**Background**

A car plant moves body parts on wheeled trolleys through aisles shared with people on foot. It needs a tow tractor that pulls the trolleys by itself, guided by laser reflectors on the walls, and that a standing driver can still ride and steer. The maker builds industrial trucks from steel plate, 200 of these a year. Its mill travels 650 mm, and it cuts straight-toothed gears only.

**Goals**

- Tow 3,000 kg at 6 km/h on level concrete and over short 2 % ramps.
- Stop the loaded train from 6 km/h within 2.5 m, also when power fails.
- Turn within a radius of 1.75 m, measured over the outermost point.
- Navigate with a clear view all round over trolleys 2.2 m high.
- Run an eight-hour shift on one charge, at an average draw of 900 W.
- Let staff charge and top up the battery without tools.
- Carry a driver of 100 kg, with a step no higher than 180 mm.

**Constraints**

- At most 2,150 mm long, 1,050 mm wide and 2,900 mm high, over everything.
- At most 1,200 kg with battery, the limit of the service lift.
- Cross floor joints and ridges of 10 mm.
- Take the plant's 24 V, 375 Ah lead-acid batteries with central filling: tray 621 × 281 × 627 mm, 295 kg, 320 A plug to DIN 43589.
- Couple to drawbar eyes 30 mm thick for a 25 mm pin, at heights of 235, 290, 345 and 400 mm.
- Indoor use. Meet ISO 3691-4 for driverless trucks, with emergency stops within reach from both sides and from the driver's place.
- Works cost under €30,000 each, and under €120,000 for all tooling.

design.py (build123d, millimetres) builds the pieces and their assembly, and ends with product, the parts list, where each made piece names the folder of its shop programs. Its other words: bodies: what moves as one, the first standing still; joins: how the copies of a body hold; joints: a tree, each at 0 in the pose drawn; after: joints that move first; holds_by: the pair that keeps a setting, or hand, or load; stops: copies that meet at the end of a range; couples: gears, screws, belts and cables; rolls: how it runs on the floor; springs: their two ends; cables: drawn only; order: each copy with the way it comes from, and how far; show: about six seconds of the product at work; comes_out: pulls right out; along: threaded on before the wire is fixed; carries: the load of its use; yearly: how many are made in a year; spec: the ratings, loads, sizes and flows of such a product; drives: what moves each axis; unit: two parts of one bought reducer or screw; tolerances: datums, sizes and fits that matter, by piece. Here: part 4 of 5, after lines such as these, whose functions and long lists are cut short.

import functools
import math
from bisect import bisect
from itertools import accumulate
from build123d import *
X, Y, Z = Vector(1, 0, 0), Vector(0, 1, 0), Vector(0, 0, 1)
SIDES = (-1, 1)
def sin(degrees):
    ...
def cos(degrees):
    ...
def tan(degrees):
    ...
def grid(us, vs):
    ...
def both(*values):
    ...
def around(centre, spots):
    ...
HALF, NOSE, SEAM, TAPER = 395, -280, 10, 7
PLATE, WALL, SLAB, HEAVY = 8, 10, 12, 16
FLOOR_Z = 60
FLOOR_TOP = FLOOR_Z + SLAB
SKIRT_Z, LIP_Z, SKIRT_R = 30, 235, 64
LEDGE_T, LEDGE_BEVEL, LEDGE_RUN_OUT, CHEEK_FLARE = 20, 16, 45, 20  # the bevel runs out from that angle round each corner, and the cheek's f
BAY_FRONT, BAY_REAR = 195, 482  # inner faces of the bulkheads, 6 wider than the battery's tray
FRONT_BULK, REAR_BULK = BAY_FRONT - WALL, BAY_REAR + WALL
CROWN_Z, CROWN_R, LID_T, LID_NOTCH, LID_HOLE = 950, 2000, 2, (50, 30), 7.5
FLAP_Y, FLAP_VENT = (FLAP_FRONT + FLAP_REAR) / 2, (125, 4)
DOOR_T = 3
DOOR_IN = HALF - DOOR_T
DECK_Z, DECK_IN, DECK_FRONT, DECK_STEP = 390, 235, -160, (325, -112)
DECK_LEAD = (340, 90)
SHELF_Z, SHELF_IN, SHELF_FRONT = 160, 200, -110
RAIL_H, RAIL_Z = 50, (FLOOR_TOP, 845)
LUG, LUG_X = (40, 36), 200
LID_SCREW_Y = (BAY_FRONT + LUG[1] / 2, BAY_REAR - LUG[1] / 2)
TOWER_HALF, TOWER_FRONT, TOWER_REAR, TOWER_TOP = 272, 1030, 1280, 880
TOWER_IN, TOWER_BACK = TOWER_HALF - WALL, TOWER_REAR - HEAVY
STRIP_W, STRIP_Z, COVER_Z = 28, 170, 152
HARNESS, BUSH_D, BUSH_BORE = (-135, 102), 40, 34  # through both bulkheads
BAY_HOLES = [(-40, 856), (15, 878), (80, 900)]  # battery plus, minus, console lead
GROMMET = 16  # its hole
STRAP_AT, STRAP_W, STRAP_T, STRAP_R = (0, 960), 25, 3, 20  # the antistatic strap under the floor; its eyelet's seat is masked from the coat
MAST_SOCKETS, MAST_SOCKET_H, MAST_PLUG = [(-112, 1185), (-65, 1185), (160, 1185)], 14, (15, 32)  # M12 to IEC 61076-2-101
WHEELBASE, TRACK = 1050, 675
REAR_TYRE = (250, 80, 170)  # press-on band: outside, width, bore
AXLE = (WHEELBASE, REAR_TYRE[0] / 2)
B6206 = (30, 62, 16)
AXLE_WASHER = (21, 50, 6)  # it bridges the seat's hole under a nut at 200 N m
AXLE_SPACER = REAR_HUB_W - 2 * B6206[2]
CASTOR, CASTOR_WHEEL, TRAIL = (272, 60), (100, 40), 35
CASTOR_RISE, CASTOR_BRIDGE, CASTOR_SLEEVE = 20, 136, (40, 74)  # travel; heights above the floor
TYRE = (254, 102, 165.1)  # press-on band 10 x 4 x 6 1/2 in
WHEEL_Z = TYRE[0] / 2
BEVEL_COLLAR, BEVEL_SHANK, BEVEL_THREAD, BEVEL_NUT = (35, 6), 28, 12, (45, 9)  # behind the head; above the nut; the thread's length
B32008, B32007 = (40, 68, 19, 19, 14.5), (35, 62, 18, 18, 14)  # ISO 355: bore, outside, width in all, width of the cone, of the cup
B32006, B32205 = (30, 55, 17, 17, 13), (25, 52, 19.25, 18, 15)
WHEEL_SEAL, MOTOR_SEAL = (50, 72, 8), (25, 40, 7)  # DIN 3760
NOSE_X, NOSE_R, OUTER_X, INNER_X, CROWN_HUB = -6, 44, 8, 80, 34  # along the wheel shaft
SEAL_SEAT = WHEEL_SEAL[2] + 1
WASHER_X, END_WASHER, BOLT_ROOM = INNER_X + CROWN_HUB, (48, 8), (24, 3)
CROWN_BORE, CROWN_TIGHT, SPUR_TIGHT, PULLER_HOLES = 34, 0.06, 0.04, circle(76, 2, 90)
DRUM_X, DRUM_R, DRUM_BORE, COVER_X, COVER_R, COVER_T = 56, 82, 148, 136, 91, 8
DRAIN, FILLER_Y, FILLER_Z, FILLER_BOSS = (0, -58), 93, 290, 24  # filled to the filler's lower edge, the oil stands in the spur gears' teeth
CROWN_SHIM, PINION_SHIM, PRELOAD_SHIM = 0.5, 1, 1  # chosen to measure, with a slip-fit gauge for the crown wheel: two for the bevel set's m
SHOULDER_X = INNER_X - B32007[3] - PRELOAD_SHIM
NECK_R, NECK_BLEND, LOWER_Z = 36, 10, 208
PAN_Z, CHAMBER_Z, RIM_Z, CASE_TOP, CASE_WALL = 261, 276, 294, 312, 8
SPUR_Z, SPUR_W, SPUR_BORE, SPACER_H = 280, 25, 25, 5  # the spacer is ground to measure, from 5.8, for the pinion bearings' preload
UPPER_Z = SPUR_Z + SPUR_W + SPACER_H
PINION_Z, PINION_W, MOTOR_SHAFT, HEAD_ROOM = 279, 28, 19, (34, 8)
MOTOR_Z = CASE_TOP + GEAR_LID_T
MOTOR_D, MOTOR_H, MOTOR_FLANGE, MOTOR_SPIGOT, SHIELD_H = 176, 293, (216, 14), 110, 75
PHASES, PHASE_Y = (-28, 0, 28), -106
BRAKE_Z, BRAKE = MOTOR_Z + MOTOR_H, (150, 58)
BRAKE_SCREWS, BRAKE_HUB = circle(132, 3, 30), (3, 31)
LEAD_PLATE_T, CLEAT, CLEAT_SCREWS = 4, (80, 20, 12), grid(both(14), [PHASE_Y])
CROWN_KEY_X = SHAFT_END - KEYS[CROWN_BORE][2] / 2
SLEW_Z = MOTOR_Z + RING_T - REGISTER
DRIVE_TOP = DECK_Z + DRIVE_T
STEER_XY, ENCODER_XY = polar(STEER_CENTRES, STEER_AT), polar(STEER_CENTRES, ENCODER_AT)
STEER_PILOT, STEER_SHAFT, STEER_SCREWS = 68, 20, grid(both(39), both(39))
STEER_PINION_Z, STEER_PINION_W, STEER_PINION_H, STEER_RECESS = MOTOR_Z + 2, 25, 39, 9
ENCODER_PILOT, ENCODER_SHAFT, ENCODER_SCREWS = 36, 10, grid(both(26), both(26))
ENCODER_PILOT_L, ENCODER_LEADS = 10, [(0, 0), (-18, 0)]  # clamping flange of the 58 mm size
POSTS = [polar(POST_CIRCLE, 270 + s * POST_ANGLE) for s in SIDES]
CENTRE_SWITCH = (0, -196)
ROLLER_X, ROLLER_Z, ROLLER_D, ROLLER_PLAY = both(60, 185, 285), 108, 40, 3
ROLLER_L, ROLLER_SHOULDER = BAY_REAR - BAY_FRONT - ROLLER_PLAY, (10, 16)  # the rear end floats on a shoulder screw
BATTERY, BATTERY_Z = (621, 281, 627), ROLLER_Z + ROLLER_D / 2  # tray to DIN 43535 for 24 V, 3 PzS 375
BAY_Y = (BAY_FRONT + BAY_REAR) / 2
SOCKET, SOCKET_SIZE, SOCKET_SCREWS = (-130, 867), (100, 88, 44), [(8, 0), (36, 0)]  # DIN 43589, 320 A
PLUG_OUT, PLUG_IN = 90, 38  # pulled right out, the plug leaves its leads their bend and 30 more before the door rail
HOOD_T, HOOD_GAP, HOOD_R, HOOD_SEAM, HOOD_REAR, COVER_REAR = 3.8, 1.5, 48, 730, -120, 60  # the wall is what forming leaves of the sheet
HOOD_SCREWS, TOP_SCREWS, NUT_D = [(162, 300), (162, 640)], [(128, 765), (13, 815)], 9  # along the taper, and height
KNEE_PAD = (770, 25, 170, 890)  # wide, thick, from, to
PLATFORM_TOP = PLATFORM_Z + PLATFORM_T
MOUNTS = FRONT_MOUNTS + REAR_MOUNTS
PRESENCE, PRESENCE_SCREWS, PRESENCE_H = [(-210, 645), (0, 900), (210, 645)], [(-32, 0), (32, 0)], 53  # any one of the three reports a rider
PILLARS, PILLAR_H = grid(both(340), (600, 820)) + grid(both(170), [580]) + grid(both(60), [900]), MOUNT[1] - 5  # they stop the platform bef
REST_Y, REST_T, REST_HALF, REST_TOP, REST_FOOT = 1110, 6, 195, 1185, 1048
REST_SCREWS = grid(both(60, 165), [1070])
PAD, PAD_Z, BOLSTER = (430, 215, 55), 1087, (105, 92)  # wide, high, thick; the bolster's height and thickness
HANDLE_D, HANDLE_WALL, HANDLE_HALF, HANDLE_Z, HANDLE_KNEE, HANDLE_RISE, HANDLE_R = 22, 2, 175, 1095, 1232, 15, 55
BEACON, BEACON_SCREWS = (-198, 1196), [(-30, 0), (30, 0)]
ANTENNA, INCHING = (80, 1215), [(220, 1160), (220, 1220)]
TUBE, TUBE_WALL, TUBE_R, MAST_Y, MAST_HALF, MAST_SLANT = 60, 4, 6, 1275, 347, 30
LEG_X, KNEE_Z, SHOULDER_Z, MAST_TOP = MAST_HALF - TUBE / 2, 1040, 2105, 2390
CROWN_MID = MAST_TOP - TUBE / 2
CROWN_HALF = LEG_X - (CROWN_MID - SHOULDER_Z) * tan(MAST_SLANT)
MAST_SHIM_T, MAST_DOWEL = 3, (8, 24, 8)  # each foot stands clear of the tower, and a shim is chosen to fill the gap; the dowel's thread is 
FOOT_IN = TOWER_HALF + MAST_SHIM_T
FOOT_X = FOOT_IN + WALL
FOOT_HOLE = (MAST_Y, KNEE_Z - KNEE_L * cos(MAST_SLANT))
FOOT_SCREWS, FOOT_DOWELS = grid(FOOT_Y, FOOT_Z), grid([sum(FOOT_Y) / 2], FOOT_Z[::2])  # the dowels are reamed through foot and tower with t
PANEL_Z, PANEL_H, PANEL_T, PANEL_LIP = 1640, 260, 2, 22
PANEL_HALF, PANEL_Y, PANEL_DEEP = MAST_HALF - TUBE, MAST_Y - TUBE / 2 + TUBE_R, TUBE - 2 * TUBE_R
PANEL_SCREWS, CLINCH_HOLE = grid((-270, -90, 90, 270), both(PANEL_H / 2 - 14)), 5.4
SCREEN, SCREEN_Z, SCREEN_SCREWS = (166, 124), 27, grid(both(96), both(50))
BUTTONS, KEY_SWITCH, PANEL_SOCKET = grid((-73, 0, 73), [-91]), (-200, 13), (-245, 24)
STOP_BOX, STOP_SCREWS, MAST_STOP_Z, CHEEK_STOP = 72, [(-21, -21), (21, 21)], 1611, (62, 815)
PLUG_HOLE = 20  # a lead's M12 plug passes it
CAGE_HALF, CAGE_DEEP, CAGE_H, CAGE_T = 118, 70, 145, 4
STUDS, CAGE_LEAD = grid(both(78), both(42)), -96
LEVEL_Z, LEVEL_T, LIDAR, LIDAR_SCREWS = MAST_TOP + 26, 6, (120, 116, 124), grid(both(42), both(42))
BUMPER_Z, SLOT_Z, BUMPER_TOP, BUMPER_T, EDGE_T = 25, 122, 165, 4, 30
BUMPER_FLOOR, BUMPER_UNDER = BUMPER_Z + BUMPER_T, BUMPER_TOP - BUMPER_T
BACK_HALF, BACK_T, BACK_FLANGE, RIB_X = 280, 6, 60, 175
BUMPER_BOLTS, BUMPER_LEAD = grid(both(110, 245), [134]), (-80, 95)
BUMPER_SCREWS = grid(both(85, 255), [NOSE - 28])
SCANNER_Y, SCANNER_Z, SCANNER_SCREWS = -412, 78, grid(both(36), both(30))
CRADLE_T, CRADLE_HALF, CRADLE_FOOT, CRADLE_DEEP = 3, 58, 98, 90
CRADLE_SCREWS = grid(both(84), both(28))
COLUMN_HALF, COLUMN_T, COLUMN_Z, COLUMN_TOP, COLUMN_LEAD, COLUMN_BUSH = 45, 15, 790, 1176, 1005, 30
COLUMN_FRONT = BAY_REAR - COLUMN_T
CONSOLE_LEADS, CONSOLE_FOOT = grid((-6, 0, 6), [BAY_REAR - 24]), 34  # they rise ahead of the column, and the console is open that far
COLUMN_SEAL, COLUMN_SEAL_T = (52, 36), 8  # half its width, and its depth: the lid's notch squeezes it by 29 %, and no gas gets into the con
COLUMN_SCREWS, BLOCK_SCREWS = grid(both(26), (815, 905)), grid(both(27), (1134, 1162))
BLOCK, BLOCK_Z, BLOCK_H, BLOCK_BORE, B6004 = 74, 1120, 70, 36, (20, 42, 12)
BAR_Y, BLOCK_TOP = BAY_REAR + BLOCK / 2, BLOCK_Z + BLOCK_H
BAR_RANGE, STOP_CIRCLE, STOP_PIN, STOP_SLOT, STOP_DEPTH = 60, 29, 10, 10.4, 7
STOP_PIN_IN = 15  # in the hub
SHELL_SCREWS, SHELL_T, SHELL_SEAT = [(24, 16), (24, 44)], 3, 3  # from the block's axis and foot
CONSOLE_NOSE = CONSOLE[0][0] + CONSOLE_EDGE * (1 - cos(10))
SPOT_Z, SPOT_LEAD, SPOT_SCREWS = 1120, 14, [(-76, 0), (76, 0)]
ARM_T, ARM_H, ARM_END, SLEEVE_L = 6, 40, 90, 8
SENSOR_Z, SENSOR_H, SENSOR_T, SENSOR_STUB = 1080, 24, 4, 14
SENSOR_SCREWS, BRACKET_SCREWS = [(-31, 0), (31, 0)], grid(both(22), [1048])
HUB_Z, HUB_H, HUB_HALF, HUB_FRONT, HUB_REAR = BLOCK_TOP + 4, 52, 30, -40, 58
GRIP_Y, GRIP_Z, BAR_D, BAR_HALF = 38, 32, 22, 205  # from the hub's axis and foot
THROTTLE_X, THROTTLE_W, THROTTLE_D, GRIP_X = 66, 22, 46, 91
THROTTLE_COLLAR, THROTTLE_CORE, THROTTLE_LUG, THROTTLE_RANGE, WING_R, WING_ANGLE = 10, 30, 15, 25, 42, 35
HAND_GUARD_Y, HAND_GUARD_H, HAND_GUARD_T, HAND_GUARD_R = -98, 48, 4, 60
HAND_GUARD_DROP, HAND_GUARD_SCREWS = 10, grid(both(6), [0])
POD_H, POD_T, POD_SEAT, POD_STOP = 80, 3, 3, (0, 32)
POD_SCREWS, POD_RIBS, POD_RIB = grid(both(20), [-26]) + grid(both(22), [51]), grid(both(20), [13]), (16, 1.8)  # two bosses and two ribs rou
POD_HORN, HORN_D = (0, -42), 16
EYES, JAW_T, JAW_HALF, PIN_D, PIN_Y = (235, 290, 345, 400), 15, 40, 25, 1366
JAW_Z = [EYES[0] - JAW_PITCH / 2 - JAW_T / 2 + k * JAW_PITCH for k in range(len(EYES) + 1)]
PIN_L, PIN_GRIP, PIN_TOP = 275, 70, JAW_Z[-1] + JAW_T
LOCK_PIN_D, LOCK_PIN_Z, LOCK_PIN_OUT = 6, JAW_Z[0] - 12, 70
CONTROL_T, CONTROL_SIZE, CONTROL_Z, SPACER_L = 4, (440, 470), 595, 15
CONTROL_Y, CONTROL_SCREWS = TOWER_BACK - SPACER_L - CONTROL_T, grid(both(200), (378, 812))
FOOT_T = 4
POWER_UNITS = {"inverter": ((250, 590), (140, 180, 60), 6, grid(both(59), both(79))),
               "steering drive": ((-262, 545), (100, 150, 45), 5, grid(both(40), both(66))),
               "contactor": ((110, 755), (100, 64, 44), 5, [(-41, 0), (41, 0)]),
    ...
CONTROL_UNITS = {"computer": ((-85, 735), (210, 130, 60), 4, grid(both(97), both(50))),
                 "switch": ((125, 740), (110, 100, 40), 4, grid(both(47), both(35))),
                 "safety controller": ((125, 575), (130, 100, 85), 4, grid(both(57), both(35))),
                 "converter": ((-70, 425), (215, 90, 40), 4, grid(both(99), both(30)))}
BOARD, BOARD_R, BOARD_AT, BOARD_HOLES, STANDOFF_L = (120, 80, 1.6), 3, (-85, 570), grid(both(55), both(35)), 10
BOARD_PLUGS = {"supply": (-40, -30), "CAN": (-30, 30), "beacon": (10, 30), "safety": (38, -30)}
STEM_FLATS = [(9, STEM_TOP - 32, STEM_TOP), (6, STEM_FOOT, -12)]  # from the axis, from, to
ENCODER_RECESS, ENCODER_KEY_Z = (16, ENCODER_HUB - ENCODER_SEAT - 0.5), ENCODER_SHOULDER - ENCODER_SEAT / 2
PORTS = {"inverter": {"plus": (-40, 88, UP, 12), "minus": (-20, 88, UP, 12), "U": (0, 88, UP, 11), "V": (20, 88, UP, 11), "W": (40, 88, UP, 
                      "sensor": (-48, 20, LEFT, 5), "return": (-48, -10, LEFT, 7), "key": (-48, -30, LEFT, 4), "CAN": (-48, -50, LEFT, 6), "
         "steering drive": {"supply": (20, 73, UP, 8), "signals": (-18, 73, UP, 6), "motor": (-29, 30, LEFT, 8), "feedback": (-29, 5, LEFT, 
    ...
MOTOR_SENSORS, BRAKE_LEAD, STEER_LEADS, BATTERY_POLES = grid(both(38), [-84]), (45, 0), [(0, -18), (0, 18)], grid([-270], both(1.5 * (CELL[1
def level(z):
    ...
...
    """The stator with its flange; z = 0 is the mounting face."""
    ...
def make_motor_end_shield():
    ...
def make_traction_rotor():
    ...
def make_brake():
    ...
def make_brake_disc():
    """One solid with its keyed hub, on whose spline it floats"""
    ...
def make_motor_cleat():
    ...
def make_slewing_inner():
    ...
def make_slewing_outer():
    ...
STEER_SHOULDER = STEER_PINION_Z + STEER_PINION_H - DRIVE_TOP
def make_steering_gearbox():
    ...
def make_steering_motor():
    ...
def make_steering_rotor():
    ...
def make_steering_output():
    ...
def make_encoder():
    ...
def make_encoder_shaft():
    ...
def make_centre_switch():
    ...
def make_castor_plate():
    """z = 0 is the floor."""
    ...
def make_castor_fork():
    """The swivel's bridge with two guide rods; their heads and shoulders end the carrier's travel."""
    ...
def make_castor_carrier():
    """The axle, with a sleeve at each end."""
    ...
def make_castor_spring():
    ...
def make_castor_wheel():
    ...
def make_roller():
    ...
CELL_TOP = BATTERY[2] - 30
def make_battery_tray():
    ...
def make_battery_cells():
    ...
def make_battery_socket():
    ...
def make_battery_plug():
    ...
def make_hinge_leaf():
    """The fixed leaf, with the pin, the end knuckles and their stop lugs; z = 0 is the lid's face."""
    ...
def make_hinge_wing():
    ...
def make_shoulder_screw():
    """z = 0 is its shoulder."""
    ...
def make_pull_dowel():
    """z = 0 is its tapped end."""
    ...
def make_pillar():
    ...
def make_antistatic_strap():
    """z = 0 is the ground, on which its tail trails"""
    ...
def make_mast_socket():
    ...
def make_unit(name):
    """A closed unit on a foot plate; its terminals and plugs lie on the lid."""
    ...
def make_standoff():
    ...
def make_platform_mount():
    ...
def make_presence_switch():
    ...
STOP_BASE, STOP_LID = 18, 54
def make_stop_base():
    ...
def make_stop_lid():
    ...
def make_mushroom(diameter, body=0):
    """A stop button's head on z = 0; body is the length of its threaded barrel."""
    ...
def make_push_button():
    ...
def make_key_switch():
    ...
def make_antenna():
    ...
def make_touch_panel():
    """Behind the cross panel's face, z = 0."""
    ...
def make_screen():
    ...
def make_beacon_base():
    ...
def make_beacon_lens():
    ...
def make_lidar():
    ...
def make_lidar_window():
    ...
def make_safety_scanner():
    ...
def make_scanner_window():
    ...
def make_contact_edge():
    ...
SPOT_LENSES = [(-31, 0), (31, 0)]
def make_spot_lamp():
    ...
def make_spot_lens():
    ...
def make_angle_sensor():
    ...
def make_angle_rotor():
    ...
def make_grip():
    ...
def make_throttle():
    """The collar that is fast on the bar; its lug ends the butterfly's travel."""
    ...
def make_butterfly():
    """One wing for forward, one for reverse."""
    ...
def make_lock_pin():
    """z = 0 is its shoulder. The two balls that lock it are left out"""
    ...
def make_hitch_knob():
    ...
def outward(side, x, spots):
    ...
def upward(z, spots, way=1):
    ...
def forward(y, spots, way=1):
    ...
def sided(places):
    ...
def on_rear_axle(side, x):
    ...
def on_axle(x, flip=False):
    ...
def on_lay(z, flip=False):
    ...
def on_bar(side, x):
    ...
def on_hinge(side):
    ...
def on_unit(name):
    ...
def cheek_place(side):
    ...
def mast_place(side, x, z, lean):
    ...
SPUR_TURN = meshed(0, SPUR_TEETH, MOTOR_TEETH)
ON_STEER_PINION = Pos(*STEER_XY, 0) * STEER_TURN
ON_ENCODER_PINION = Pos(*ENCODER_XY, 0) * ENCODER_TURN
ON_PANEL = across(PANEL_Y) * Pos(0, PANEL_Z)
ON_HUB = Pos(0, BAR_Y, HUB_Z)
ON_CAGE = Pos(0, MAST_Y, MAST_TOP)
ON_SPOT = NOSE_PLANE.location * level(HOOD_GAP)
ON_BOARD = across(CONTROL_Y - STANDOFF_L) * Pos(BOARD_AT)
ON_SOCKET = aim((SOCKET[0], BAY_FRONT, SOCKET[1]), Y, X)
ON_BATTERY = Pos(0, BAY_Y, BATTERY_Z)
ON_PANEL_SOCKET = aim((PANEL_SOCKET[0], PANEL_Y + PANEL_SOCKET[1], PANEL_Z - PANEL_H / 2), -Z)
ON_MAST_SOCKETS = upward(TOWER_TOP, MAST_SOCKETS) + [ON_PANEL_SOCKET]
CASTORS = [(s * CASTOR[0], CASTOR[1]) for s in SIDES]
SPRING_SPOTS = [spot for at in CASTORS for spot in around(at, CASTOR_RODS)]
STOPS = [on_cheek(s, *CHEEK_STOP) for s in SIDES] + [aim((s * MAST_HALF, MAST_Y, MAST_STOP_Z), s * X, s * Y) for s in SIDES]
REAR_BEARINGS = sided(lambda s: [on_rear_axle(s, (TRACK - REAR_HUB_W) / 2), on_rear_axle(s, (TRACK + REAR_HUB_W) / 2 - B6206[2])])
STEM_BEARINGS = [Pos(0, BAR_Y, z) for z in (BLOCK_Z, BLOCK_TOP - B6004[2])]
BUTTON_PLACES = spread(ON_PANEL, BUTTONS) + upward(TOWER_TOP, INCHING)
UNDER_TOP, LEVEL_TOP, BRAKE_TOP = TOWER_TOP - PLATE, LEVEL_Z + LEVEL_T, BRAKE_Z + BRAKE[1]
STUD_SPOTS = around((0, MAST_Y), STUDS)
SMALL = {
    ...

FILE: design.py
    "Backrest screw": ("ISO4762 M8x16", upward(TOWER_TOP + REST_T, REST_SCREWS)),
    "Beacon screw": ("ISO4762 M6x16", upward(UNDER_TOP, around(BEACON, BEACON_SCREWS), -1)),
    "Mast washer": ("ISO7089 M10", sided(lambda s: outward(s, FOOT_X, FOOT_SCREWS))),
    "Mast bolt": ("ISO4017 M10x25", sided(lambda s: outward(s, FOOT_X + WASHER[10][2], FOOT_SCREWS))),
    "Mast dowel": ("pull dowel ISO 8735, 8 m6 x 24", sided(lambda s: outward(s, FOOT_X, FOOT_DOWELS))),
    "Stop box screw": ("ISO4762 M4x25", [p for at in STOPS for p in spread(at, STOP_SCREWS, STOP_BASE)]),
    "Screen screw": ("ISO7380 M4x10", spread(ON_PANEL, around((0, SCREEN_Z), SCREEN_SCREWS))),
    "Clinch nut": ("CLINCH M4", spread(ON_PANEL, PANEL_SCREWS, PANEL_T - PANEL_DEEP)),
    "Panel back screw": ("ISO7380 M4x8", spread(ON_PANEL, PANEL_SCREWS, -PANEL_DEEP - PANEL_T, True)),
    "Levelling bolt": ("ISO4017 M8x45", upward(MAST_TOP, STUD_SPOTS, -1)),
    "Levelling lock nut": ("ISO4032 M8", upward(MAST_TOP + CAGE_T, STUD_SPOTS)),
    "Levelling nut": ("ISO4032 M8", upward(LEVEL_Z - HEXAGON[8][2], STUD_SPOTS)),
    "Levelling top nut": ("ISO4032 M8", upward(LEVEL_TOP, STUD_SPOTS)),
    "Lidar screw": ("ISO4762 M6x16", upward(LEVEL_Z, around((0, MAST_Y), LIDAR_SCREWS), -1)),
    "Bumper bolt": ("ISO4762 M12x30", forward(NOSE - BACK_T, BUMPER_BOLTS)),
    "Bumper nut": ("ISO7040 M12", forward(NOSE + PLATE, BUMPER_BOLTS, -1)),
    "Bumper top screw": ("ISO7380 M6x12", upward(BUMPER_TOP, BUMPER_SCREWS)),
    "Cradle screw": ("ISO4762 M4x8", upward(BUMPER_FLOOR + CRADLE_T, around((0, SCANNER_Y), CRADLE_SCREWS))),
    "Scanner screw": ("ISO4762 M5x12", upward(SCANNER_Z - CRADLE_T, around((0, SCANNER_Y), SCANNER_SCREWS), -1)),
    "Column screw": ("ISO4762 M10x25", forward(COLUMN_FRONT, COLUMN_SCREWS)),
    "Block screw": ("ISO4762 M8x25", forward(COLUMN_FRONT, BLOCK_SCREWS)),
    "Console screw": ("ISO4762 M5x12", sided(lambda s: outward(s, BLOCK / 2 + SHELL_SEAT, around((BAR_Y, BLOCK_Z), SHELL_SCREWS)))),
    "Bracket screw": ("ISO4762 M5x12", forward(BAY_REAR + SENSOR_T, BRACKET_SCREWS, -1)),
    "Sensor screw": ("ISO4762 M4x8", upward(SENSOR_Z + FOOT_T, around((0, BAR_Y), SENSOR_SCREWS))),
    "Stop pin": ("ISO2338 10x24", [ON_HUB * aim((0, -STOP_CIRCLE, STOP_PIN_IN), -Z)]),
    "Stem set screw": ("ISO4026 M8x25", [ON_HUB * aim((0, -STEM_FLATS[0][0] - 25, GRIP_Z), -Y)]),
    "Bar screw": ("ISO4762 M8x25", [ON_HUB * aim((0, HUB_REAR, GRIP_Z), Y)]),
    "Throttle set screw": ("ISO4026 M4x10", [on_bar(s, THROTTLE_X) * aim((-BAR_D / 2 - 10, 0, THROTTLE_COLLAR / 2), -X) for s in SIDES]),
    "Pod screw": ("ISO4762 M5x12", spread(ON_HUB, POD_SCREWS, HUB_H + POD_SEAT)),
    "Hand guard screw": ("ISO7380 M5x16", sided(lambda s: spread(on_bar(s, BAR_HALF + HAND_GUARD_T), HAND_GUARD_SCREWS))),
    "Spot lamp screw": ("ISO7380 M6x20", spread(ON_SPOT, SPOT_SCREWS, 5)),
    "Pinion washer": ("washer DIN 440 M8, 28 x 3", upward(PINION_Z, [(0, 0)], -1) + upward(STEER_PINION_Z + STEER_RECESS, [STEER_XY], -1)),
    "Brake hub washer": ("washer DIN 440 M8, 28 x 3", upward(BRAKE_Z + BRAKE_HUB[1], [(0, 0)])),
    "Drain plug": ("magnetic screw plug DIN 908 M12x1.5 with sealing ring", spread(on_axle(COVER_X + COVER_T), [DRAIN])),
    "Filler plug": ("screw plug DIN 908 M12x1.5, set with thread sealant", [ON_FILLER * level(FILLER_Y)]),
    "Breather": ("breather valve M12x1.5 with oil baffle, set with thread sealant", [level(CASE_TOP) * ON_VENT]),
    "Pinion nut": ("self-locking shaft nut M30x1.5", [on_lay(LOWER_Z + B32006[2])]),
    "Pinion shim": ("shim ring for an inner ring, 30 x 35 x 1, chosen from 0.5 to 1.5", [on_lay(LOWER_Z - PINION_SHIM)]),
    "Crown shim": ("shim ring DIN 988 35 x 45 x 0.5", [on_axle(INNER_X)]),
    "Preload shim": ("shim ring for an inner ring, 35 x 41 x 1, chosen from 0.5 to 1.5", [on_axle(SHOULDER_X)]),
    "Lamp sleeve": ("spacer sleeve 6.2 x 8 x 8", spread(ON_SPOT, SPOT_SCREWS, -SLEEVE_L)),
    "Column bush": ("snap bush 30 x 24", forward(COLUMN_FRONT, [(0, COLUMN_LEAD)])),
    "Crown grommet": ("split rubber grommet 20 x 11 for a wall of 8", spread(ON_CAGE, [(CAGE_LEAD, 0)], CAGE_T)),
    "Cable bush": ("snap bush 40 x 34", forward(FRONT_BULK, [HARNESS]) + forward(REAR_BULK, [HARNESS], -1) + forward(NOSE + PLATE, [BUMPER_LEAD], -1) + upward(DECK_Z, [(-DECK_LEAD[0], DECK_LEAD[1])])),
    "Bay grommet": ("split membrane grommet 40, it closes round its leads and keeps the cells' gas from the contactor", forward(BAY_FRONT, BAY_HOLES, -1)),
    "Grommet": ("split rubber grommet 16 x 11", upward(SENSOR_Z - SENSOR_T, [(0, BAR_Y)], -1) + [aim((s * PANEL_HALF, MAST_Y, MAST_STOP_Z), -s * X) for s in SIDES]),
    "Foot grommet": ("oval rubber grommet 80 x 30 for a wall of 10", [aim((s * FOOT_IN, *FOOT_HOLE), -s * X, Z) for s in SIDES]),
    "Mast socket": ("panel socket M12, keyed, body M20x1.5", ON_MAST_SOCKETS),
    "Mast plug": ("plug M12, keyed, moulded on its lead", [at * level(MAST_SOCKET_H) for at in ON_MAST_SOCKETS]),
    "Socket nut": ("thin nut M20x1.5", [ON_PANEL_SOCKET * Pos(0, 0, -PANEL_T) * Rot(180, 0, 0)]),
    "Rivet nut": ("blind rivet nut M6", [on_cheek(s, *spot, -PLATE - HOOD_GAP) for spots in (HOOD_SCREWS, TOP_SCREWS) for s in SIDES for spot in spots]),
    "Push button": ("lit push button 22 mm, 24 V", BUTTON_PLACES),
    "Button nut": ("ring nut M22x1", spread(ON_PANEL, BUTTONS + [KEY_SWITCH], -PANEL_T, True) + upward(UNDER_TOP, INCHING + [ANTENNA], -1) + spread(ON_HUB, [POD_STOP], POD_H - POD_T, True)),
    "Horn button": ("push button 16 mm, 24 V, 20 behind the panel", spread(ON_HUB, [POD_HORN], POD_H)),
    "Horn button nut": ("ring nut M16x1", spread(ON_HUB, [POD_HORN], POD_H - POD_T, True)),
    "Switch nut": ("thin nut M12x1", upward(DRIVE_TOP, [CENTRE_SWITCH])),
    "Stem nut": ("self-locking shaft nut M20x1", upward(BLOCK_Z, [(0, BAR_Y)], -1)),
    "Plate spacer": ("spacer sleeve 6.4 x 14 x 15", forward(TOWER_BACK, CONTROL_SCREWS)),
    "Board standoff": ("hexagon standoff M3x10", spread(ON_BOARD, BOARD_HOLES, -STANDOFF_L)),
    "Platform stop": ("hexagon pillar 17 x 65, stud M8", upward(FLOOR_TOP, PILLARS)),
    "Platform mount": ("waisted rubber buffer 50 x 70, M8, 90 N/mm", upward(FLOOR_TOP, MOUNTS)),
}
SHAPES = {**dict.fromkeys(("Pinion washer", "Brake hub washer"), lambda: ring(9, 28, 3)), **dict.fromkeys(("Drain plug", "Filler plug"), lambda: make_flanged(0, 12, 12, 17, 3, 6)),
          "Breather": lambda: make_flanged(3, 12, 12, 17, 14, 6), "Pinion nut": lambda: ring(B32006[0], *BEVEL_NUT), "Roller shoulder screw": make_shoulder_screw, "Platform stop": make_pillar,
          "Pinion shim": lambda: ring(30.1, 35, PINION_SHIM), "Crown shim": lambda: ring(35.1, 45, CROWN_SHIM), "Preload shim": lambda: ring(35.1, 41, PRELOAD_SHIM), "Lamp sleeve": lambda: ring(6.2, 8, SLEEVE_L),
          "Column bush": lambda: make_flanged(24, COLUMN_BUSH, COLUMN_T, 36, 2), "Crown grommet": lambda: make_flanged(11, PLUG_HOLE + 0.4, TUBE_WALL + CAGE_T, 24, 1.5),
          "Cable bush": lambda: make_flanged(BUSH_BORE, BUSH_D, PLATE, 46, 2), "Bay grommet": lambda: make_flanged(17, BUSH_D + 0.4, WALL, 46, 2),
          "Horn button": lambda: make_flanged(0, HORN_D, 20, 19, 4), "Horn button nut": lambda: make_ring_nut(HORN_D, 19, 4),
          "Grommet": lambda: make_flanged(11, GROMMET + 0.4, TUBE_WALL, 20, 1.5), "Foot grommet": make_slot_grommet, "Mast socket": make_mast_socket, "Mast plug": lambda: make_flanged(0, 12, 8, *MAST_PLUG),
          "Socket nut": lambda: make_ring_nut(20, 24, 5), "Rivet nut": lambda: make_flanged(6, NUT_D, 13, 13, HOOD_GAP),
          "Push button": make_push_button, "Button nut": lambda: make_ring_nut(22, 26, 5), "Switch nut": lambda: make_ring_nut(12, 17, 4), "Stem nut": lambda: make_ring_nut(20, 24, 8),
          "Axle washer": lambda: ring(*AXLE_WASHER), "Encoder washer": lambda: ring(4.3, 12, 1), "Mast dowel": make_pull_dowel,
          "Plate spacer": lambda: ring(6.4, 14, SPACER_L), "Board standoff": make_standoff, "Platform mount": make_platform_mount}


def copies(shape, places):
    return [place * shape for place in places]


def small(name):
    bought, places = SMALL[name]
    return copies(SHAPES[name]() if name in SHAPES else standard(bought), places)


LEAD_BEND = 3.3  # diameters
RED, BLUE, PHASE, GREY, SHEATH = "red rubber", "blue rubber", "#e07a1f rubber", "grey rubber", "black rubber"


def port(unit, name):
    u, v, _, d = PORTS[unit][name]
    return (on_unit(unit) * Pos(u, v, {**POWER_UNITS, **CONTROL_UNITS}[unit][1][2] + d / 2 + 1)).position


def board_plug(name):
    return (ON_BOARD * Pos(*BOARD_PLUGS[name], BOARD[2] + 9)).position


def to(x=None, y=None, z=None):
    """A lead's next corner: the coordinates that change."""
    return x, y, z


def leg(body, d, *steps):
    """Points and directions along corners that are rounded to the lead's bend radius."""
    corners, through = [], []
    for step in steps:
        corners.append(Vector(*(tuple(corners[-1])[k] if v is None else v for k, v in enumerate(step))))
    ways = [(b - a).normalized() for a, b in zip(corners, corners[1:])]
    through.append((corners[0], ways[0]))
    for corner, a, b in zip(corners[1:], ways, ways[1:]):
        half, radius = a.get_angle(b) / 2, LEAD_BEND * d
        middle = [(corner + (b - a).normalized() * radius * (1 / cos(half) - 1), (a + b).normalized())] if half > 20 else []
        through += [(corner - a * radius * tan(half), a), *middle, (corner + b * radius * tan(half), b)]
    through.append((corners[-1], ways[-1]))
    return [[body, [round(v, 2) for v in point], [round(v, 4) for v in way]] for point, way in through]


def lead(d, finish, *steps, then=()):
    """A lead on the chassis; then: the body and corners of its far end, past a free span."""
    return {"d": d, "finish": finish, "through": leg("chassis", d, *steps) + (leg(then[0], d, *then[1:]) if then else [])}


def between(finish, start, end, *steps, before=None):
    """From port to port; the last corner lies in line with the end port, at that x or z."""
    (*_, way, d), there = PORTS[end[0]][end[1]], port(*end)
    last = [] if before is None else [to(before, there.Y, there.Z) if way[0] else to(there.X, there.Y, before)]
    return lead(d, finish, port(*start), *steps, *last, there)


def down_the_bay(at_deck, in_bush):
    """From above the deck through its bush, under battery and platform, into the tower."""
    x, y, (u, z) = at_deck[0] - DECK_LEAD[0], at_deck[1] + DECK_LEAD[1], around(HARNESS, [in_bush])[0]
    return [to(x, y, DECK_Z + 60), to(z=210 - 3 * in_bush[0]), to(u, 144 - in_bush[0]), to(z=z), to(y=TOWER_FRONT + 40)]


def up_from_bumper(at_deck, in_bush):
    """From the bumper through the skirt's bush, round the gearbox's sweep and up through the deck."""
    u, z = around(BUMPER_LEAD, [in_bush])[0]
    return [to(u, NOSE - 18, z), to(y=NOSE + 50), to(z=z + 105), to(-290, -170), to(at_deck[0] - DECK_LEAD[0], at_deck[1] + DECK_LEAD[1])]


def up_the_column(name, k):
    """From the junction box through the front bulkhead and the column's seal into the console."""
    (x, z), (step, y) = BAY_HOLES[2], CONSOLE_LEADS[k]
    return [port("junction box", name), to(z=z + step), to(x + step), to(y=BAY_FRONT + 60), to(step, y), to(z=COLUMN_LEAD + step)]


def to_socket(spot, z):
    """Inside the tower, up to one of the mast's sockets."""
    return [to(*spot, z), to(z=TOWER_TOP - 10)]


def into_mast(side, spot):
    """From a plug on the tower through the mast's foot and knee into its leg."""
    return [to(*spot, TOWER_TOP + PLUG_END), to(z=FOOT_HOLE[1] - 20), to(side * 150 + (side > 0) * 50, MAST_Y), to(side * (FOOT_X - 20 * tan(MAST_SLANT))), to(side * LEG_X, z=KNEE_Z)]


LOOP_Z, AXIS_Z, SOCKET_Y, POD_Z = 870, 785, BAY_FRONT + SOCKET_SIZE[2] / 2, HUB_Z + POD_H - 10
PLUG_X, PLUG_END = SOCKET[0] - SOCKET_SIZE[0] / 2 - PLUG_OUT, MAST_SOCKET_H + MAST_PLUG[1]
ENCODER_TOP = [(ON_ENCODER * Pos(u, v, 64)).position for u, v in ENCODER_LEADS]
STEER_TOP = [(ON_STEER * Pos(u, v, 257)).position for u, v in STEER_LEADS]
PANEL_MID, PANEL_EDGE = PANEL_Y + 20, 106

# Rails: the battery gives 24 V, 190 A at the motors' rating and 340 A at their peak, through the 320 A plug, the 250 A main fuse and the
# contactor to the traction inverter (275 A peak), and from the contactor 40 A through the fuse block to the steering drive (50 A peak).
# A 20 A branch ahead of the contactor feeds the inverter's key input (5 A; it precharges both drives' capacitors before the contactor closes)
# and the converter, whose isolated 24 V, 12 A feeds the computer (panel), the safety controller (network unit, lidar, scanner, junction box)
# and the interface board (beacon, 5 V, 3.3 V).
# Inverter: phases U, V, W, the brake's coil, the motor's encoder and thermistor. Steering drive: its motor and feedback, the absolute encoder,
# the centre switch. Through junction box and harness the safety controller reads three stop buttons, contact edge, scanner, both butterflies
# and the horn button (24 V), the handlebar's sensor, and, on leads of their own, the second channels of the motor's encoder and of the
# steering encoder; by these it watches the speed and switches the scanner's field. It reads the mast's two stop buttons and the three presence switches directly. One of its
# outputs holds the coils of contactor and brake relay, whose break contacts it reads back; the relay opens both cores of the brake's lead. The
# other holds the enable leads of inverter (gate supply and brake output) and steering drive. So either one alone takes the torque away and
# lets the brake fall in. A safety stop is of category 1 (IEC 60204-1): the inverter brakes on a ramp of 0.8 m/s2, which the controller watches,
# and both outputs drop at standstill, after 2.3 s at the latest, or at once if the speed leaves the ramp.
# Horn and spot lamp hang on the junction box. There is no fan. Orders go by CAN from the computer to the safety controller, and through
# harness and junction box to both drives. The key switch (off, manual, automatic) shares the stop buttons' lead; off, it opens the
# converter's remote input. To charge, the flaps are raised and the battery's plug is pulled and brought out to the charger's. The mast's
# leads are plugged in on the tower; the handlebar's ends in a round plug of 7 mm, which passes the stem. Each lead stands for all its cores,
# and the ties that hold the leads every 250 mm are left out
CABLES = [
    *[lead(12, finish, to(u, BAY_Y + v, BATTERY_Z + CELL_TOP + 25), *slack, to(y=SOCKET_Y, z=z), to(PLUG_X))
      for finish, (u, v), (_, z), slack in zip((RED, BLUE), BATTERY_POLES, BAY_HOLES, ([to(z=795), to(-220, 400), to(PLUG_X - 42, z=830)], [to(z=BAY_HOLES[1][1]), to(PLUG_X - 42, 360)]))],
    lead(12, RED, to(SOCKET[0] + SOCKET_SIZE[0] / 2, SOCKET_Y, BAY_HOLES[0][1]), to(BAY_HOLES[0][0]), to(y=SOCKET_Y - 80), to(port("fuse", "in").X), to(y=port("fuse", "in").Y, z=790), port("fuse", "in")),
    lead(12, BLUE, to(SOCKET[0] + SOCKET_SIZE[0] / 2, SOCKET_Y, BAY_HOLES[1][1]), to(BAY_HOLES[1][0]), to(y=125), to(port("inverter", "minus").X), to(y=108, z=780), port("inverter", "minus")),
    between(RED, ("fuse", "out"), ("contactor", "in"), to(z=830), before=830),
    between(RED, ("contactor", "out"), ("inverter", "plus"), to(z=830), before=830),
    between(RED, ("contactor", "branch"), ("fuse block", "plus"), to(z=678), before=0),
    between(BLUE, ("inverter", "return"), ("fuse block", "minus"), to(130), before=90),
    between(RED, ("fuse", "controls"), ("fuse block", "controls"), to(z=715), before=715),
    between(SHEATH, ("fuse block", "steering"), ("steering drive", "supply"), to(-160), before=648),
    between(GREY, ("junction box", "drives"), ("steering drive", "signals")),
    between(GREY, ("junction box", "horn"), ("horn", "lead"), to(z=667), to(y=150, z=640), to(z=545), before=-185),
    between(GREY, ("junction box", "coil"), ("contactor", "coil"), to(0), before=40),
    between("yellow rubber", ("contactor", "relay"), ("brake relay", "coil"), to(z=705), to(y=162, z=675), to(z=565), before=535),
    between(GREY, ("inverter", "brake"), ("brake relay", "in"), to(170), to(y=port("brake relay", "in").Y, z=590), before=170),
    between(RED, ("fuse block", "key"), ("inverter", "key"), to(60), before=140),
    between("yellow rubber", ("junction box", "enable"), ("inverter", "enable"), to(z=650), to(-205, 108, 640), to(100), before=160),
    between("violet rubber", ("steering drive", "CAN"), ("inverter", "CAN"), to(100), before=150),
    # The traction motor's leads hang in a loop over the steering axis
    *[lead(11, PHASE, port("inverter", name), to(z=LOOP_Z + 14 * k), to(190, 30 + 14 * k), to(170, 20 + 14 * k),
           then=("drive unit", to(u / 2, 0, AXIS_Z), to(z=740), to(u, PHASE_Y), to(z=BRAKE_Z - SHIELD_H + 62))) for k, (name, u) in enumerate(zip("UVW", PHASES[::-1]))],
    lead(5, GREY, port("brake relay", "out"), to(178), to(y=85), to(z=LOOP_Z - 25), to(130, 60), then=("drive unit", to(10, 14, AXIS_Z), to(z=750), to(*BRAKE_LEAD, 725), to(z=BRAKE_TOP + 10))),
    lead(5, GREY, port("inverter", "sensor"), to(165), to(y=85, z=690), to(z=LOOP_Z - 40), to(120, 70), then=("drive unit", to(-6, 14, AXIS_Z), to(z=715), to(*MOTOR_SENSORS[1]), to(z=BRAKE_Z - 8))),
    lead(5, "yellow rubber", port("junction box", "speed"), to(-175), to(-150, 85, 775), to(z=LOOP_Z - 40), to(-110, 70),
         then=("drive unit", to(-16, 14, AXIS_Z), to(z=715), to(*MOTOR_SENSORS[0]), to(z=BRAKE_Z - 8))),
    # Steering
    lead(8, PHASE, port("steering drive", "motor"), to(-320), to(y=-40), to(z=720), to(STEER_TOP[0].X, STEER_TOP[0].Y), STEER_TOP[0]),
    lead(5, GREY, port("steering drive", "feedback"), to(-310), to(y=-70), to(z=700), to(STEER_TOP[1].X, STEER_TOP[1].Y), STEER_TOP[1]),
    lead(4, GREY, port("steering drive", "centre"), to(-308), to(y=-165), to(*CENTRE_SWITCH), to(z=DRIVE_TOP + 22)),
    lead(5, GREY, port("steering drive", "angle"), to(ENCODER_XY[0]), to(y=ENCODER_XY[1], z=510), ENCODER_TOP[0]),
    lead(5, "yellow rubber", port("junction box", "steering"), to(-178), to(y=106, z=690), to(z=500), to(ENCODER_TOP[1].X), to(y=ENCODER_TOP[1].Y), ENCODER_TOP[1]),
    # Stop buttons, bumper and console
    *[lead(5, "yellow rubber", STOPS[k].position, (STOPS[k] * Pos(0, 0, -55)).position, *steps, to(there.X, there.Y, 850), there)
      for k, there, steps in ((0, port("junction box", "stop 1"), []), (1, port("junction box", "stop 2"), [to(y=160), to(z=850), to(270, z=915), to(-140, 170), to(-200, 170, 850)]))],
    lead(7, "yellow rubber", to(-25, SCANNER_Y + 62, SCANNER_Z + 24), to(y=SCANNER_Y + 73), *up_from_bumper((-7, -7), (6, 4)), to(z=650), to(-345, 130.5, 725), port("junction box", "bumper")),
    lead(4, SHEATH, (level(BUMPER_Z) * EDGE_OUTLET * Pos(0, 0, -EDGE_T)).position, (level(BUMPER_Z) * EDGE_OUTLET * Pos(0, 0, -100)).position, *up_from_bumper((4, -10), (-7, -4)), to(z=720), to(-325, 132, 745),
         port("junction box", "edge")),
    lead(4, GREY, *up_the_column("handlebar", 2), to(0, BAR_Y), to(z=SENSOR_Z - 40), then=("handlebar", to(0, BAR_Y, BLOCK_TOP), to(z=POD_Z), to(y=BAR_Y + POD_STOP[1] - 11))),
    *[{"d": 3, "finish": GREY, "through": leg("handlebar", 3, to(s * THROTTLE_X, BAR_Y + GRIP_Y, HUB_Z + GRIP_Z + 14.5), to(s * 42), to(y=BAR_Y + POD_STOP[1], z=POD_Z), to(s * 11))} for s in SIDES],
    {"d": 3, "finish": GREY, "through": leg("handlebar", 3, to(0, BAR_Y + POD_HORN[1] + HORN_D / 2, POD_Z), to(-7, BAR_Y - 10), to(y=BAR_Y + POD_STOP[1] - 8))},
    lead(4, GREY, *up_the_column("angle", 1), to(-6, BAR_Y), to(0, BAR_Y + 41), to(z=SENSOR_Z + 12), to(y=BAR_Y + 24)),
    lead(4, GREY, *up_the_column("lamp", 0)[:-1], to(z=SENSOR_Z - 40), to(0, BAY_REAR - 80, SPOT_Z), to(y=CONSOLE_NOSE - HOOD_GAP)),
    # To the tower and in it
    between(GREY, ("junction box", "harness"), ("safety controller", "harness"), to(-DECK_LEAD[0] - 6), *down_the_bay((-6, 6), (6, 3)), before=HARNESS[1] + 3),
    between(SHEATH, ("fuse block", "tower"), ("converter", "in"), to(z=592), to(-200, 100), to(z=DECK_Z + 60), *down_the_bay((8, 6), (-7, -4)), before=HARNESS[1] - 4),
    *[lead(5, "yellow rubber", to(x, y + 16, FLOOR_TOP + 15), to(y=y + 100), to(there.X, there.Y), there)
      for k, (x, y) in enumerate(PRESENCE, 1) for there in [port("safety controller", f"presence {k}")]],
    between(SHEATH, ("converter", "computer"), ("computer", "supply"), to(z=520), before=630),
    between(SHEATH, ("converter", "safety"), ("safety controller", "supply"), to(50), before=455),
    between(SHEATH, ("safety controller", "switch"), ("switch", "supply"), to(z=645), before=665),
    between("violet rubber", ("computer", "drives"), ("safety controller", "CAN"), to(30), before=50),
    between("green rubber", ("computer", "network"), ("switch", "network"), to(20), before=70),
    lead(5, SHEATH, port("converter", "board"), to(z=485), to(y=1190, z=510), to(z=board_plug("supply").Z), board_plug("supply")),
    lead(5, "violet rubber", port("computer", "CAN"), to(z=board_plug("CAN").Z), board_plug("CAN")),
    lead(6, GREY, port("safety controller", "board"), to(20), to(board_plug("safety").X, z=board_plug("safety").Z), board_plug("safety")),
    lead(5, GREY, board_plug("beacon"), to(y=1160), to(BEACON[0]), to(z=TOWER_TOP - 70), to(*BEACON, TOWER_TOP - 35), to(z=TOWER_TOP)),
    lead(4, SHEATH, port("switch", "antenna"), to(z=830), to(*ANTENNA), to(z=TOWER_TOP - 20)),
    *[lead(4, GREY, port("safety controller", f"inching {k}"), to(200), to(*at), to(z=TOWER_TOP - 30)) for k, at in enumerate(INCHING, 1)],
    # Mast
    lead(9, SHEATH, port("computer", "panel"), to(z=815), *to_socket(MAST_SOCKETS[0], 845)),
    lead(7, "green rubber", port("switch", "scanner"), to(z=815), *to_socket(MAST_SOCKETS[1], 815)),
    lead(8, "yellow rubber", port("safety controller", "stops"), to(z=700), *to_socket(MAST_SOCKETS[2], 780)),
    lead(9, SHEATH, to(*MAST_SOCKETS[0], TOWER_TOP + PLUG_END), to(z=TOWER_TOP + 110), to(PANEL_SOCKET[0] + 45, MAST_Y, KNEE_Z + 60),
         to(*tuple(ON_PANEL_SOCKET.position)[:2], PANEL_Z - PANEL_H / 2 - 90), to(z=PANEL_Z - PANEL_H / 2 - PLUG_END)),
    lead(9, SHEATH, (ON_PANEL_SOCKET * level(-10)).position, to(z=PANEL_Z + SCREEN_Z + 40), to(-PANEL_EDGE)),
    lead(7, "green rubber", *into_mast(-1, MAST_SOCKETS[1]), to(y=MAST_Y + 16, z=KNEE_Z + 200), to(z=SHOULDER_Z), to(-CROWN_HALF, MAST_Y, CROWN_MID), to(CAGE_LEAD),
         to(z=LEVEL_TOP + 60), to(-LIDAR[0] / 2 - 10)),
    lead(8, "yellow rubber", *into_mast(1, MAST_SOCKETS[2]), to(LEG_X - 15, z=MAST_STOP_Z - 150), to(z=MAST_STOP_Z - 3), to(MAST_HALF)),

    lead(5, "yellow rubber", to(MAST_HALF, MAST_Y, MAST_STOP_Z + 4), to(PANEL_HALF - 20, z=MAST_STOP_Z - 1), to(200, MAST_Y + 12, MAST_STOP_Z - 36), to(-245), to(14 - PANEL_HALF, MAST_Y, MAST_STOP_Z), to(-MAST_HALF)),
    *[lead(3, GREY, to(u, PANEL_MID, PANEL_Z + v + 11), to(z=PANEL_Z + SCREEN_Z - 76)) for u, v in BUTTONS],
    lead(3, GREY, to(KEY_SWITCH[0] - 11, PANEL_MID, PANEL_Z + KEY_SWITCH[1]), to(-222), to(-245, PANEL_Y + 10, MAST_STOP_Z + 20), to(14 - PANEL_HALF, MAST_Y, MAST_STOP_Z + 4), to(-MAST_HALF)),
]


if __name__ == "__main__":
    assembly = Compound(children=[
        level(FLOOR_Z) * make_floor(),  # Floor-1
        across(BAY_FRONT) * make_front_bulkhead(),  # Front bulkhead-1
        across(REAR_BULK) * make_rear_bulkhead(),  # Rear bulkhead-1
        Location() * make_skirt(),  # Skirt-1
        level(LIP_Z - LEDGE_T) * make_ledge_left(),  # Ledge left-1
        level(LIP_Z - LEDGE_T) * make_ledge_right(),  # Ledge right-1
        *copies(make_cheek(), [cheek_place(s) for s in SIDES]),  # Cheek
        *copies(make_deck(), [paired(s, DECK_Z - SLAB, SLAB) for s in SIDES]),  # Deck
        *copies(make_castor_shelf(), [paired(s, SHELF_Z, SLAB) for s in SIDES]),  # Castor shelf
        *copies(make_side_web(), [along(s, inner_half(SEAM), PLATE) for s in SIDES]),  # Side web
        *copies(make_door_rail(), [level(z) * along(s, DOOR_IN, PLATE) for s in SIDES for z in RAIL_Z]),  # Door rail
        *copies(make_lid_lug(), [on_crown(x, y, -LID_T - PLATE - 0.1) for x, y in grid(both(LUG_X), LID_SCREW_Y)]),  # Lid lug
        *copies(make_tower_side(), [along(s, TOWER_HALF, WALL) for s in SIDES]),  # Tower side
        across(TOWER_REAR) * make_rear_plate(),  # Rear plate-1
        level(UNDER_TOP) * make_tower_top(),  # Tower top-1
        *copies(make_cover_strip(), spread(across(TOWER_FRONT + DOOR_T + PLATE), grid(both(TOWER_IN - STRIP_W / 2), [0]))),  # Cover strip
        *copies(make_guard_band(), [along(s, HALF - PLATE, HALF - PLATE - TOWER_HALF) for s in SIDES]),  # Guard band
        *copies(make_guard_plate(), [along(s, HALF, PLATE) for s in SIDES]),  # Guard plate
        *copies(make_rear_hub(), [on_rear_axle(s, TRACK / 2) for s in SIDES]),  # Rear hub
        *copies(make_tyre(REAR_TYRE), [on_rear_axle(s, TRACK / 2) for s in SIDES]),  # Rear tyre
        *copies(make_inner_ring(B6206), REAR_BEARINGS),  # Rear bearing inner
        *copies(make_outer_ring(B6206), REAR_BEARINGS),  # Rear bearing outer
        *copies(make_axle_spacer(), [on_rear_axle(s, x) for s in SIDES for x in (TOWER_HALF, (TRACK - AXLE_SPACER) / 2)]),  # Axle spacer
        *copies(make_rear_axle(), [on_rear_axle(s, HALF) for s in SIDES]),  # Rear axle
        *copies(make_axle_cap(), [aim((s * HALF, *AXLE), s * X, Y) for s in SIDES]),  # Axle cap
        *copies(make_castor_plate(), spread(level(0), CASTORS)),  # Castor plate
        *copies(make_castor_fork(), spread(level(0), CASTORS)),  # Castor fork
        *copies(make_castor_carrier(), spread(level(0), CASTORS)),  # Castor carrier
        *copies(make_castor_spring(), spread(level(CASTOR_SLEEVE[1]), SPRING_SPOTS)),  # Castor spring
        *copies(make_castor_wheel(), [aim((x, y + TRAIL, CASTOR_WHEEL[0] / 2), X) for x, y in CASTORS]),  # Castor wheel
        Pos(STRAP_AT) * make_antistatic_strap(),  # Antistatic strap-1
        Location() * make_gear_housing(),  # Gear housing-1
        level(CASE_TOP) * make_gear_lid(),  # Gear lid-1
        on_axle(COVER_X) * make_side_cover(),  # Side cover-1
        on_axle(COVER_X - 3.5) * make_o_ring(),  # Cover O-ring-1
        on_axle(0) * make_wheel_shaft(),  # Wheel shaft-1
        on_axle(0) * make_drive_hub(),  # Drive hub-1
        on_axle(0) * make_tyre(TYRE),  # Drive tyre-1
        on_axle(NOSE_X + SEAL_SEAT - WHEEL_SEAL[2]) * make_lip_seal(WHEEL_SEAL),  # Wheel shaft seal-1
        on_axle(OUTER_X) * make_cone(B32008),  # Outer wheel bearing cone-1
        on_axle(OUTER_X) * make_cup(B32008),  # Outer wheel bearing cup-1
        on_axle(INNER_X, True) * make_cone(B32007),  # Inner wheel bearing cone-1
        on_axle(INNER_X, True) * make_cup(B32007),  # Inner wheel bearing cup-1
        on_axle(0) * make_crown_wheel(),  # Crown wheel-1
        *copies(make_key(CROWN_BORE, square_end=True), [on_axle(CROWN_KEY_X) * Rot(0, 0, angle) for angle in (180, 0)]),  # Crown key
        on_axle(WASHER_X) * make_crown_washer(),  # Crown washer-1
        on_lay(WHEEL_Z) * SPUR_TURN * make_bevel_pinion(),  # Bevel pinion-1
        on_lay(LOWER_Z + B32006[2], True) * make_cone(B32006),  # Lower pinion bearing cone-1
        on_lay(LOWER_Z + B32006[2], True) * make_cup(B32006),  # Lower pinion bearing cup-1
        on_lay(UPPER_Z) * make_cone(B32205),  # Upper pinion bearing cone-1
        on_lay(UPPER_Z) * make_cup(B32205),  # Upper pinion bearing cup-1
        on_lay(SPUR_Z) * SPUR_TURN * make_spur_gear(),  # Spur gear-1
        on_lay(SPUR_Z + SPUR_W / 2) * SPUR_TURN * make_key(SPUR_BORE),  # Spur key-1
        on_lay(SPUR_Z + SPUR_W) * make_gear_spacer(),  # Gear spacer-1
        level(PINION_Z) * make_motor_pinion(),  # Motor pinion-1
        level(PINION_Z + PINION_W / 2) * make_key(MOTOR_SHAFT),  # Motor key-1
        level(MOTOR_Z) * make_traction_motor(),  # Traction motor-1
        level(MOTOR_Z) * make_motor_end_shield(),  # Traction motor end shield-1
        level(MOTOR_Z) * make_traction_rotor(),  # Traction rotor-1
        level(MOTOR_Z + 3) * Rot(180, 0, 0) * make_lip_seal(MOTOR_SEAL),  # Motor shaft seal-1
        level(BRAKE_Z) * make_brake(),  # Brake-1
        level(BRAKE_Z) * make_brake_disc(),  # Brake disc-1
        level(BRAKE_TOP) * make_lead_plate(),  # Lead plate-1
        level(BRAKE_TOP + LEAD_PLATE_T) * make_motor_cleat(),  # Motor cleat-1
        *copies(make_key(STEER_SHAFT), [level(BRAKE_Z + 17), ON_STEER_PINION * level(DRIVE_TOP + STEER_SHOULDER - 15)]),  # Shaft key
        level(MOTOR_Z) * make_ring_gear(),  # Ring gear-1
        level(SLEW_Z) * make_slewing_inner(),  # Slewing bearing inner-1
        level(SLEW_Z) * make_slewing_outer(),  # Slewing bearing outer-1
        level(DECK_Z) * make_drive_plate(),  # Drive plate-1
        *copies(make_stop_post(), spread(level(CASE_TOP), POSTS)),  # Stop post
        ON_STEER * make_steering_gearbox(),  # Steering gearbox-1
        ON_STEER * make_steering_motor(),  # Steering motor-1
        ON_STEER * make_steering_rotor(),  # Steering rotor-1
        ON_STEER_PINION * level(DRIVE_TOP) * make_steering_output(),  # Steering output-1
        ON_STEER_PINION * level(STEER_PINION_Z) * make_steering_pinion(),  # Steering pinion-1
        ON_ENCODER * make_encoder(),  # Steering encoder-1
        ON_ENCODER_PINION * level(DRIVE_TOP) * make_encoder_shaft(),  # Steering encoder shaft-1
        ON_ENCODER_PINION * level(STEER_PINION_Z) * make_encoder_pinion(),  # Encoder pinion-1
        ON_ENCODER_PINION * level(DRIVE_TOP + ENCODER_KEY_Z) * make_key(ENCODER_SHAFT),  # Encoder key-1
        Pos(*CENTRE_SWITCH, DRIVE_TOP) * make_centre_switch(),  # Centre switch-1
        *copies(make_roller(), forward(BAY_FRONT + ROLLER_L / 2, grid(ROLLER_X, [ROLLER_Z]))),  # Battery roller
        ON_BATTERY * make_battery_tray(),  # Battery tray-1
        ON_BATTERY * make_battery_cells(),  # Battery-1
        *copies(make_battery_stop(), [Pos(0, BAY_Y) * Rot(0, 0, angle) for angle in (180, 0)]),  # Battery stop
        ON_SOCKET * make_battery_socket(),  # Battery socket-1
        ON_SOCKET * make_battery_plug(),  # Battery plug-1
        Location() * make_hood(),  # Hood-1
        Location() * make_top_cover(),  # Top cover-1
        Location() * make_battery_lid(),  # Battery lid-1
        *copies(make_battery_flap(), [on_crown(s * CROWN_R * sin(crown_angle(HALF) - FLAP_ARC), FLAP_Y, -CROWN_Z) for s in SIDES]),  # Battery flap
        *copies(make_hinge_leaf(), [on_hinge(s) for s in SIDES]),  # Hinge leaf
        *copies(make_hinge_wing(), [on_hinge(s) for s in SIDES]),  # Hinge wing
        *copies(make_battery_door(), [along(s, HALF, DOOR_T) for s in SIDES]),  # Battery door
        across(REAR_BULK + KNEE_PAD[1]) * make_knee_pad(),  # Knee pad-1
        Location() * make_platform(),  # Platform-1
        level(PLATFORM_TOP) * make_mat(),  # Mat-1
        level(PLATFORM_TOP) * make_tread_plate(),  # Tread plate-1
        *copies(make_presence_switch(), spread(level(FLOOR_TOP), PRESENCE)),  # Presence switch
        across(TOWER_FRONT + DOOR_T) * make_tower_cover(),  # Tower cover-1
        Location() * make_backrest_plate(),  # Backrest plate-1
        across(REST_Y) * Pos(0, PAD_Z) * make_backrest_pad(),  # Backrest pad-1
        across(REST_Y + REST_T + HANDLE_D / 2) * make_grab_handle(),  # Grab handle-1
        Pos(*BEACON, TOWER_TOP) * make_beacon_base(),  # Beacon-1
        Pos(*BEACON, TOWER_TOP) * make_beacon_lens(),  # Beacon lens-1
        Pos(*ANTENNA, TOWER_TOP) * make_antenna(),  # Antenna-1
        *copies(make_mast_foot(), [along(s, FOOT_X, WALL) for s in SIDES]),  # Mast foot
        *copies(make_mast_shim(), [along(s, FOOT_IN, MAST_SHIM_T) for s in SIDES]),  # Mast shim
        *copies(make_mast_knee(), [mast_place(s, FOOT_X, FOOT_HOLE[1], MAST_SLANT) for s in SIDES]),  # Mast knee
        *copies(make_mast_leg(), [mast_place(s, LEG_X, KNEE_Z, 0) for s in SIDES]),  # Mast leg
        *copies(make_mast_shoulder(), [mast_place(s, LEG_X, SHOULDER_Z, -MAST_SLANT) for s in SIDES]),  # Mast shoulder
        mast_place(1, CROWN_HALF, CROWN_MID, -90) * make_mast_crown(),  # Mast crown-1
        ON_PANEL * make_cross_panel(),  # Cross panel-1
        ON_PANEL * level(-PANEL_DEEP - PANEL_T) * make_panel_back(),  # Panel back-1
        ON_PANEL * Pos(0, SCREEN_Z) * make_touch_panel(),  # Touch panel-1
        ON_PANEL * Pos(0, SCREEN_Z) * make_screen(),  # Screen-1
        ON_PANEL * Pos(KEY_SWITCH) * make_key_switch(),  # Mode key switch-1
        *copies(make_stop_base(), STOPS),  # Stop button base
        *copies(make_stop_lid(), STOPS),  # Stop button box
        *copies(make_mushroom(46), [at * level(STOP_LID) for at in STOPS]),  # Emergency stop button
        ON_CAGE * make_scanner_guard(),  # Scanner guard-1
        ON_CAGE * make_guard_saddle(),  # Guard saddle-1
        Pos(0, MAST_Y, LEVEL_Z) * make_levelling_plate(),  # Levelling plate-1
        Pos(0, MAST_Y, LEVEL_TOP) * make_lidar(),  # Navigation lidar-1
        Pos(0, MAST_Y, LEVEL_TOP) * make_lidar_window(),  # Navigation lidar window-1
        level(BUMPER_Z) * make_bumper_base(),  # Bumper base-1
        level(BUMPER_Z) * make_bumper_band(),  # Bumper band-1
        Location() * make_bumper_back(),  # Bumper back-1
        *copies(make_bumper_rib(), [along(s, RIB_X + BUMPER_T / 2, BUMPER_T) for s in SIDES]),  # Bumper rib
        level(BUMPER_UNDER) * make_bumper_top(),  # Bumper top-1
        level(BUMPER_TOP) * make_bumper_facing(),  # Bumper facing-1
        level(BUMPER_Z) * make_contact_edge(),  # Contact edge-1
        Pos(0, SCANNER_Y, BUMPER_FLOOR) * make_scanner_cradle(),  # Cradle-1
        Pos(0, SCANNER_Y, SCANNER_Z) * make_safety_scanner(),  # Safety scanner-1
        Pos(0, SCANNER_Y, SCANNER_Z) * make_scanner_window(),  # Safety scanner window-1
        across(BAY_REAR) * make_column(),  # Column-1
        level(CROWN_Z + 2 - COLUMN_SEAL_T) * make_column_seal(),  # Column seal-1
        *copies(make_lamp_arm(), [level(SPOT_Z) * Rot(0, angle, 0) for angle in (180, 0)]),  # Lamp arm
        Pos(0, BAR_Y, BLOCK_Z + B6004[2]) * make_stem_spacer(),  # Stem spacer-1
        Pos(0, BAR_Y, BLOCK_Z) * make_bearing_block(),  # Bearing block-1
        *copies(make_inner_ring(B6004), STEM_BEARINGS),  # Stem bearing inner
        *copies(make_outer_ring(B6004), STEM_BEARINGS),  # Stem bearing outer
        Pos(0, BAR_Y, BLOCK_Z) * make_handlebar_stem(),  # Handlebar stem-1
        Location() * make_sensor_bracket(),  # Sensor bracket-1
        Pos(0, BAR_Y, SENSOR_Z) * make_angle_sensor(),  # Handlebar sensor-1
        Pos(0, BAR_Y, SENSOR_Z) * make_angle_rotor(),  # Handlebar sensor rotor-1
        ON_HUB * make_handlebar_hub(),  # Handlebar hub-1
        on_bar(1, 0) * make_cross_bar(),  # Cross bar-1
        *copies(make_throttle(), [on_bar(s, THROTTLE_X) for s in SIDES]),  # Throttle
        *copies(make_butterfly(), [on_bar(s, THROTTLE_X) for s in SIDES]),  # Butterfly
        *copies(make_grip(), [on_bar(s, GRIP_X) for s in SIDES]),  # Grip
        ON_HUB * level(GRIP_Z - HAND_GUARD_DROP) * make_hand_guard(),  # Hand guard-1
        ON_HUB * make_handlebar_pod(),  # Handlebar pod-1
        ON_HUB * Pos(*POD_STOP, POD_H) * make_mushroom(38, 18),  # Handlebar stop button-1
        Location() * make_console_left(),  # Console left-1
        Location() * make_console_right(),  # Console right-1
        ON_SPOT * make_spot_lamp(),  # Spot lamp-1
        *copies(make_spot_lens(), spread(ON_SPOT, SPOT_LENSES)),  # Spot lens
        across(TOWER_REAR + HEAVY) * make_hitch_plate(),  # Hitch plate-1
        *copies(make_hitch_jaw(), [Pos(0, PIN_Y, z) for z in JAW_Z]),  # Hitch jaw
        Pos(0, PIN_Y, PIN_TOP) * make_hitch_pin(),  # Hitch pin-1
        Pos(0, PIN_Y, PIN_TOP + PIN_GRIP) * make_hitch_knob(),  # Hitch knob-1
        aim((PIN_D / 2, PIN_Y, LOCK_PIN_Z), X) * make_lock_pin(),  # Lock pin-1
        across(FRONT_BULK) * make_power_plate(),  # Power plate-1
        on_unit("inverter") * make_unit("inverter"),  # Traction inverter-1
        on_unit("steering drive") * make_unit("steering drive"),  # Steering drive-1
        on_unit("contactor") * make_unit("contactor"),  # Main contactor-1
        on_unit("brake relay") * make_unit("brake relay"),  # Brake relay-1
        on_unit("fuse") * make_unit("fuse"),  # Main fuse-1
        on_unit("fuse block") * make_unit("fuse block"),  # Fuse block-1
        on_unit("junction box") * make_unit("junction box"),  # Junction box-1
        on_unit("cleat") * make_unit("cleat"),  # Inverter cleat-1
        on_unit("horn") * make_unit("horn"),  # Horn-1
        across(CONTROL_Y + CONTROL_T) * make_control_plate(),  # Control plate-1
        on_unit("computer") * make_unit("computer"),  # Vehicle computer-1
        on_unit("switch") * make_unit("switch"),  # Network unit-1
        on_unit("safety controller") * make_unit("safety controller"),  # Safety controller-1
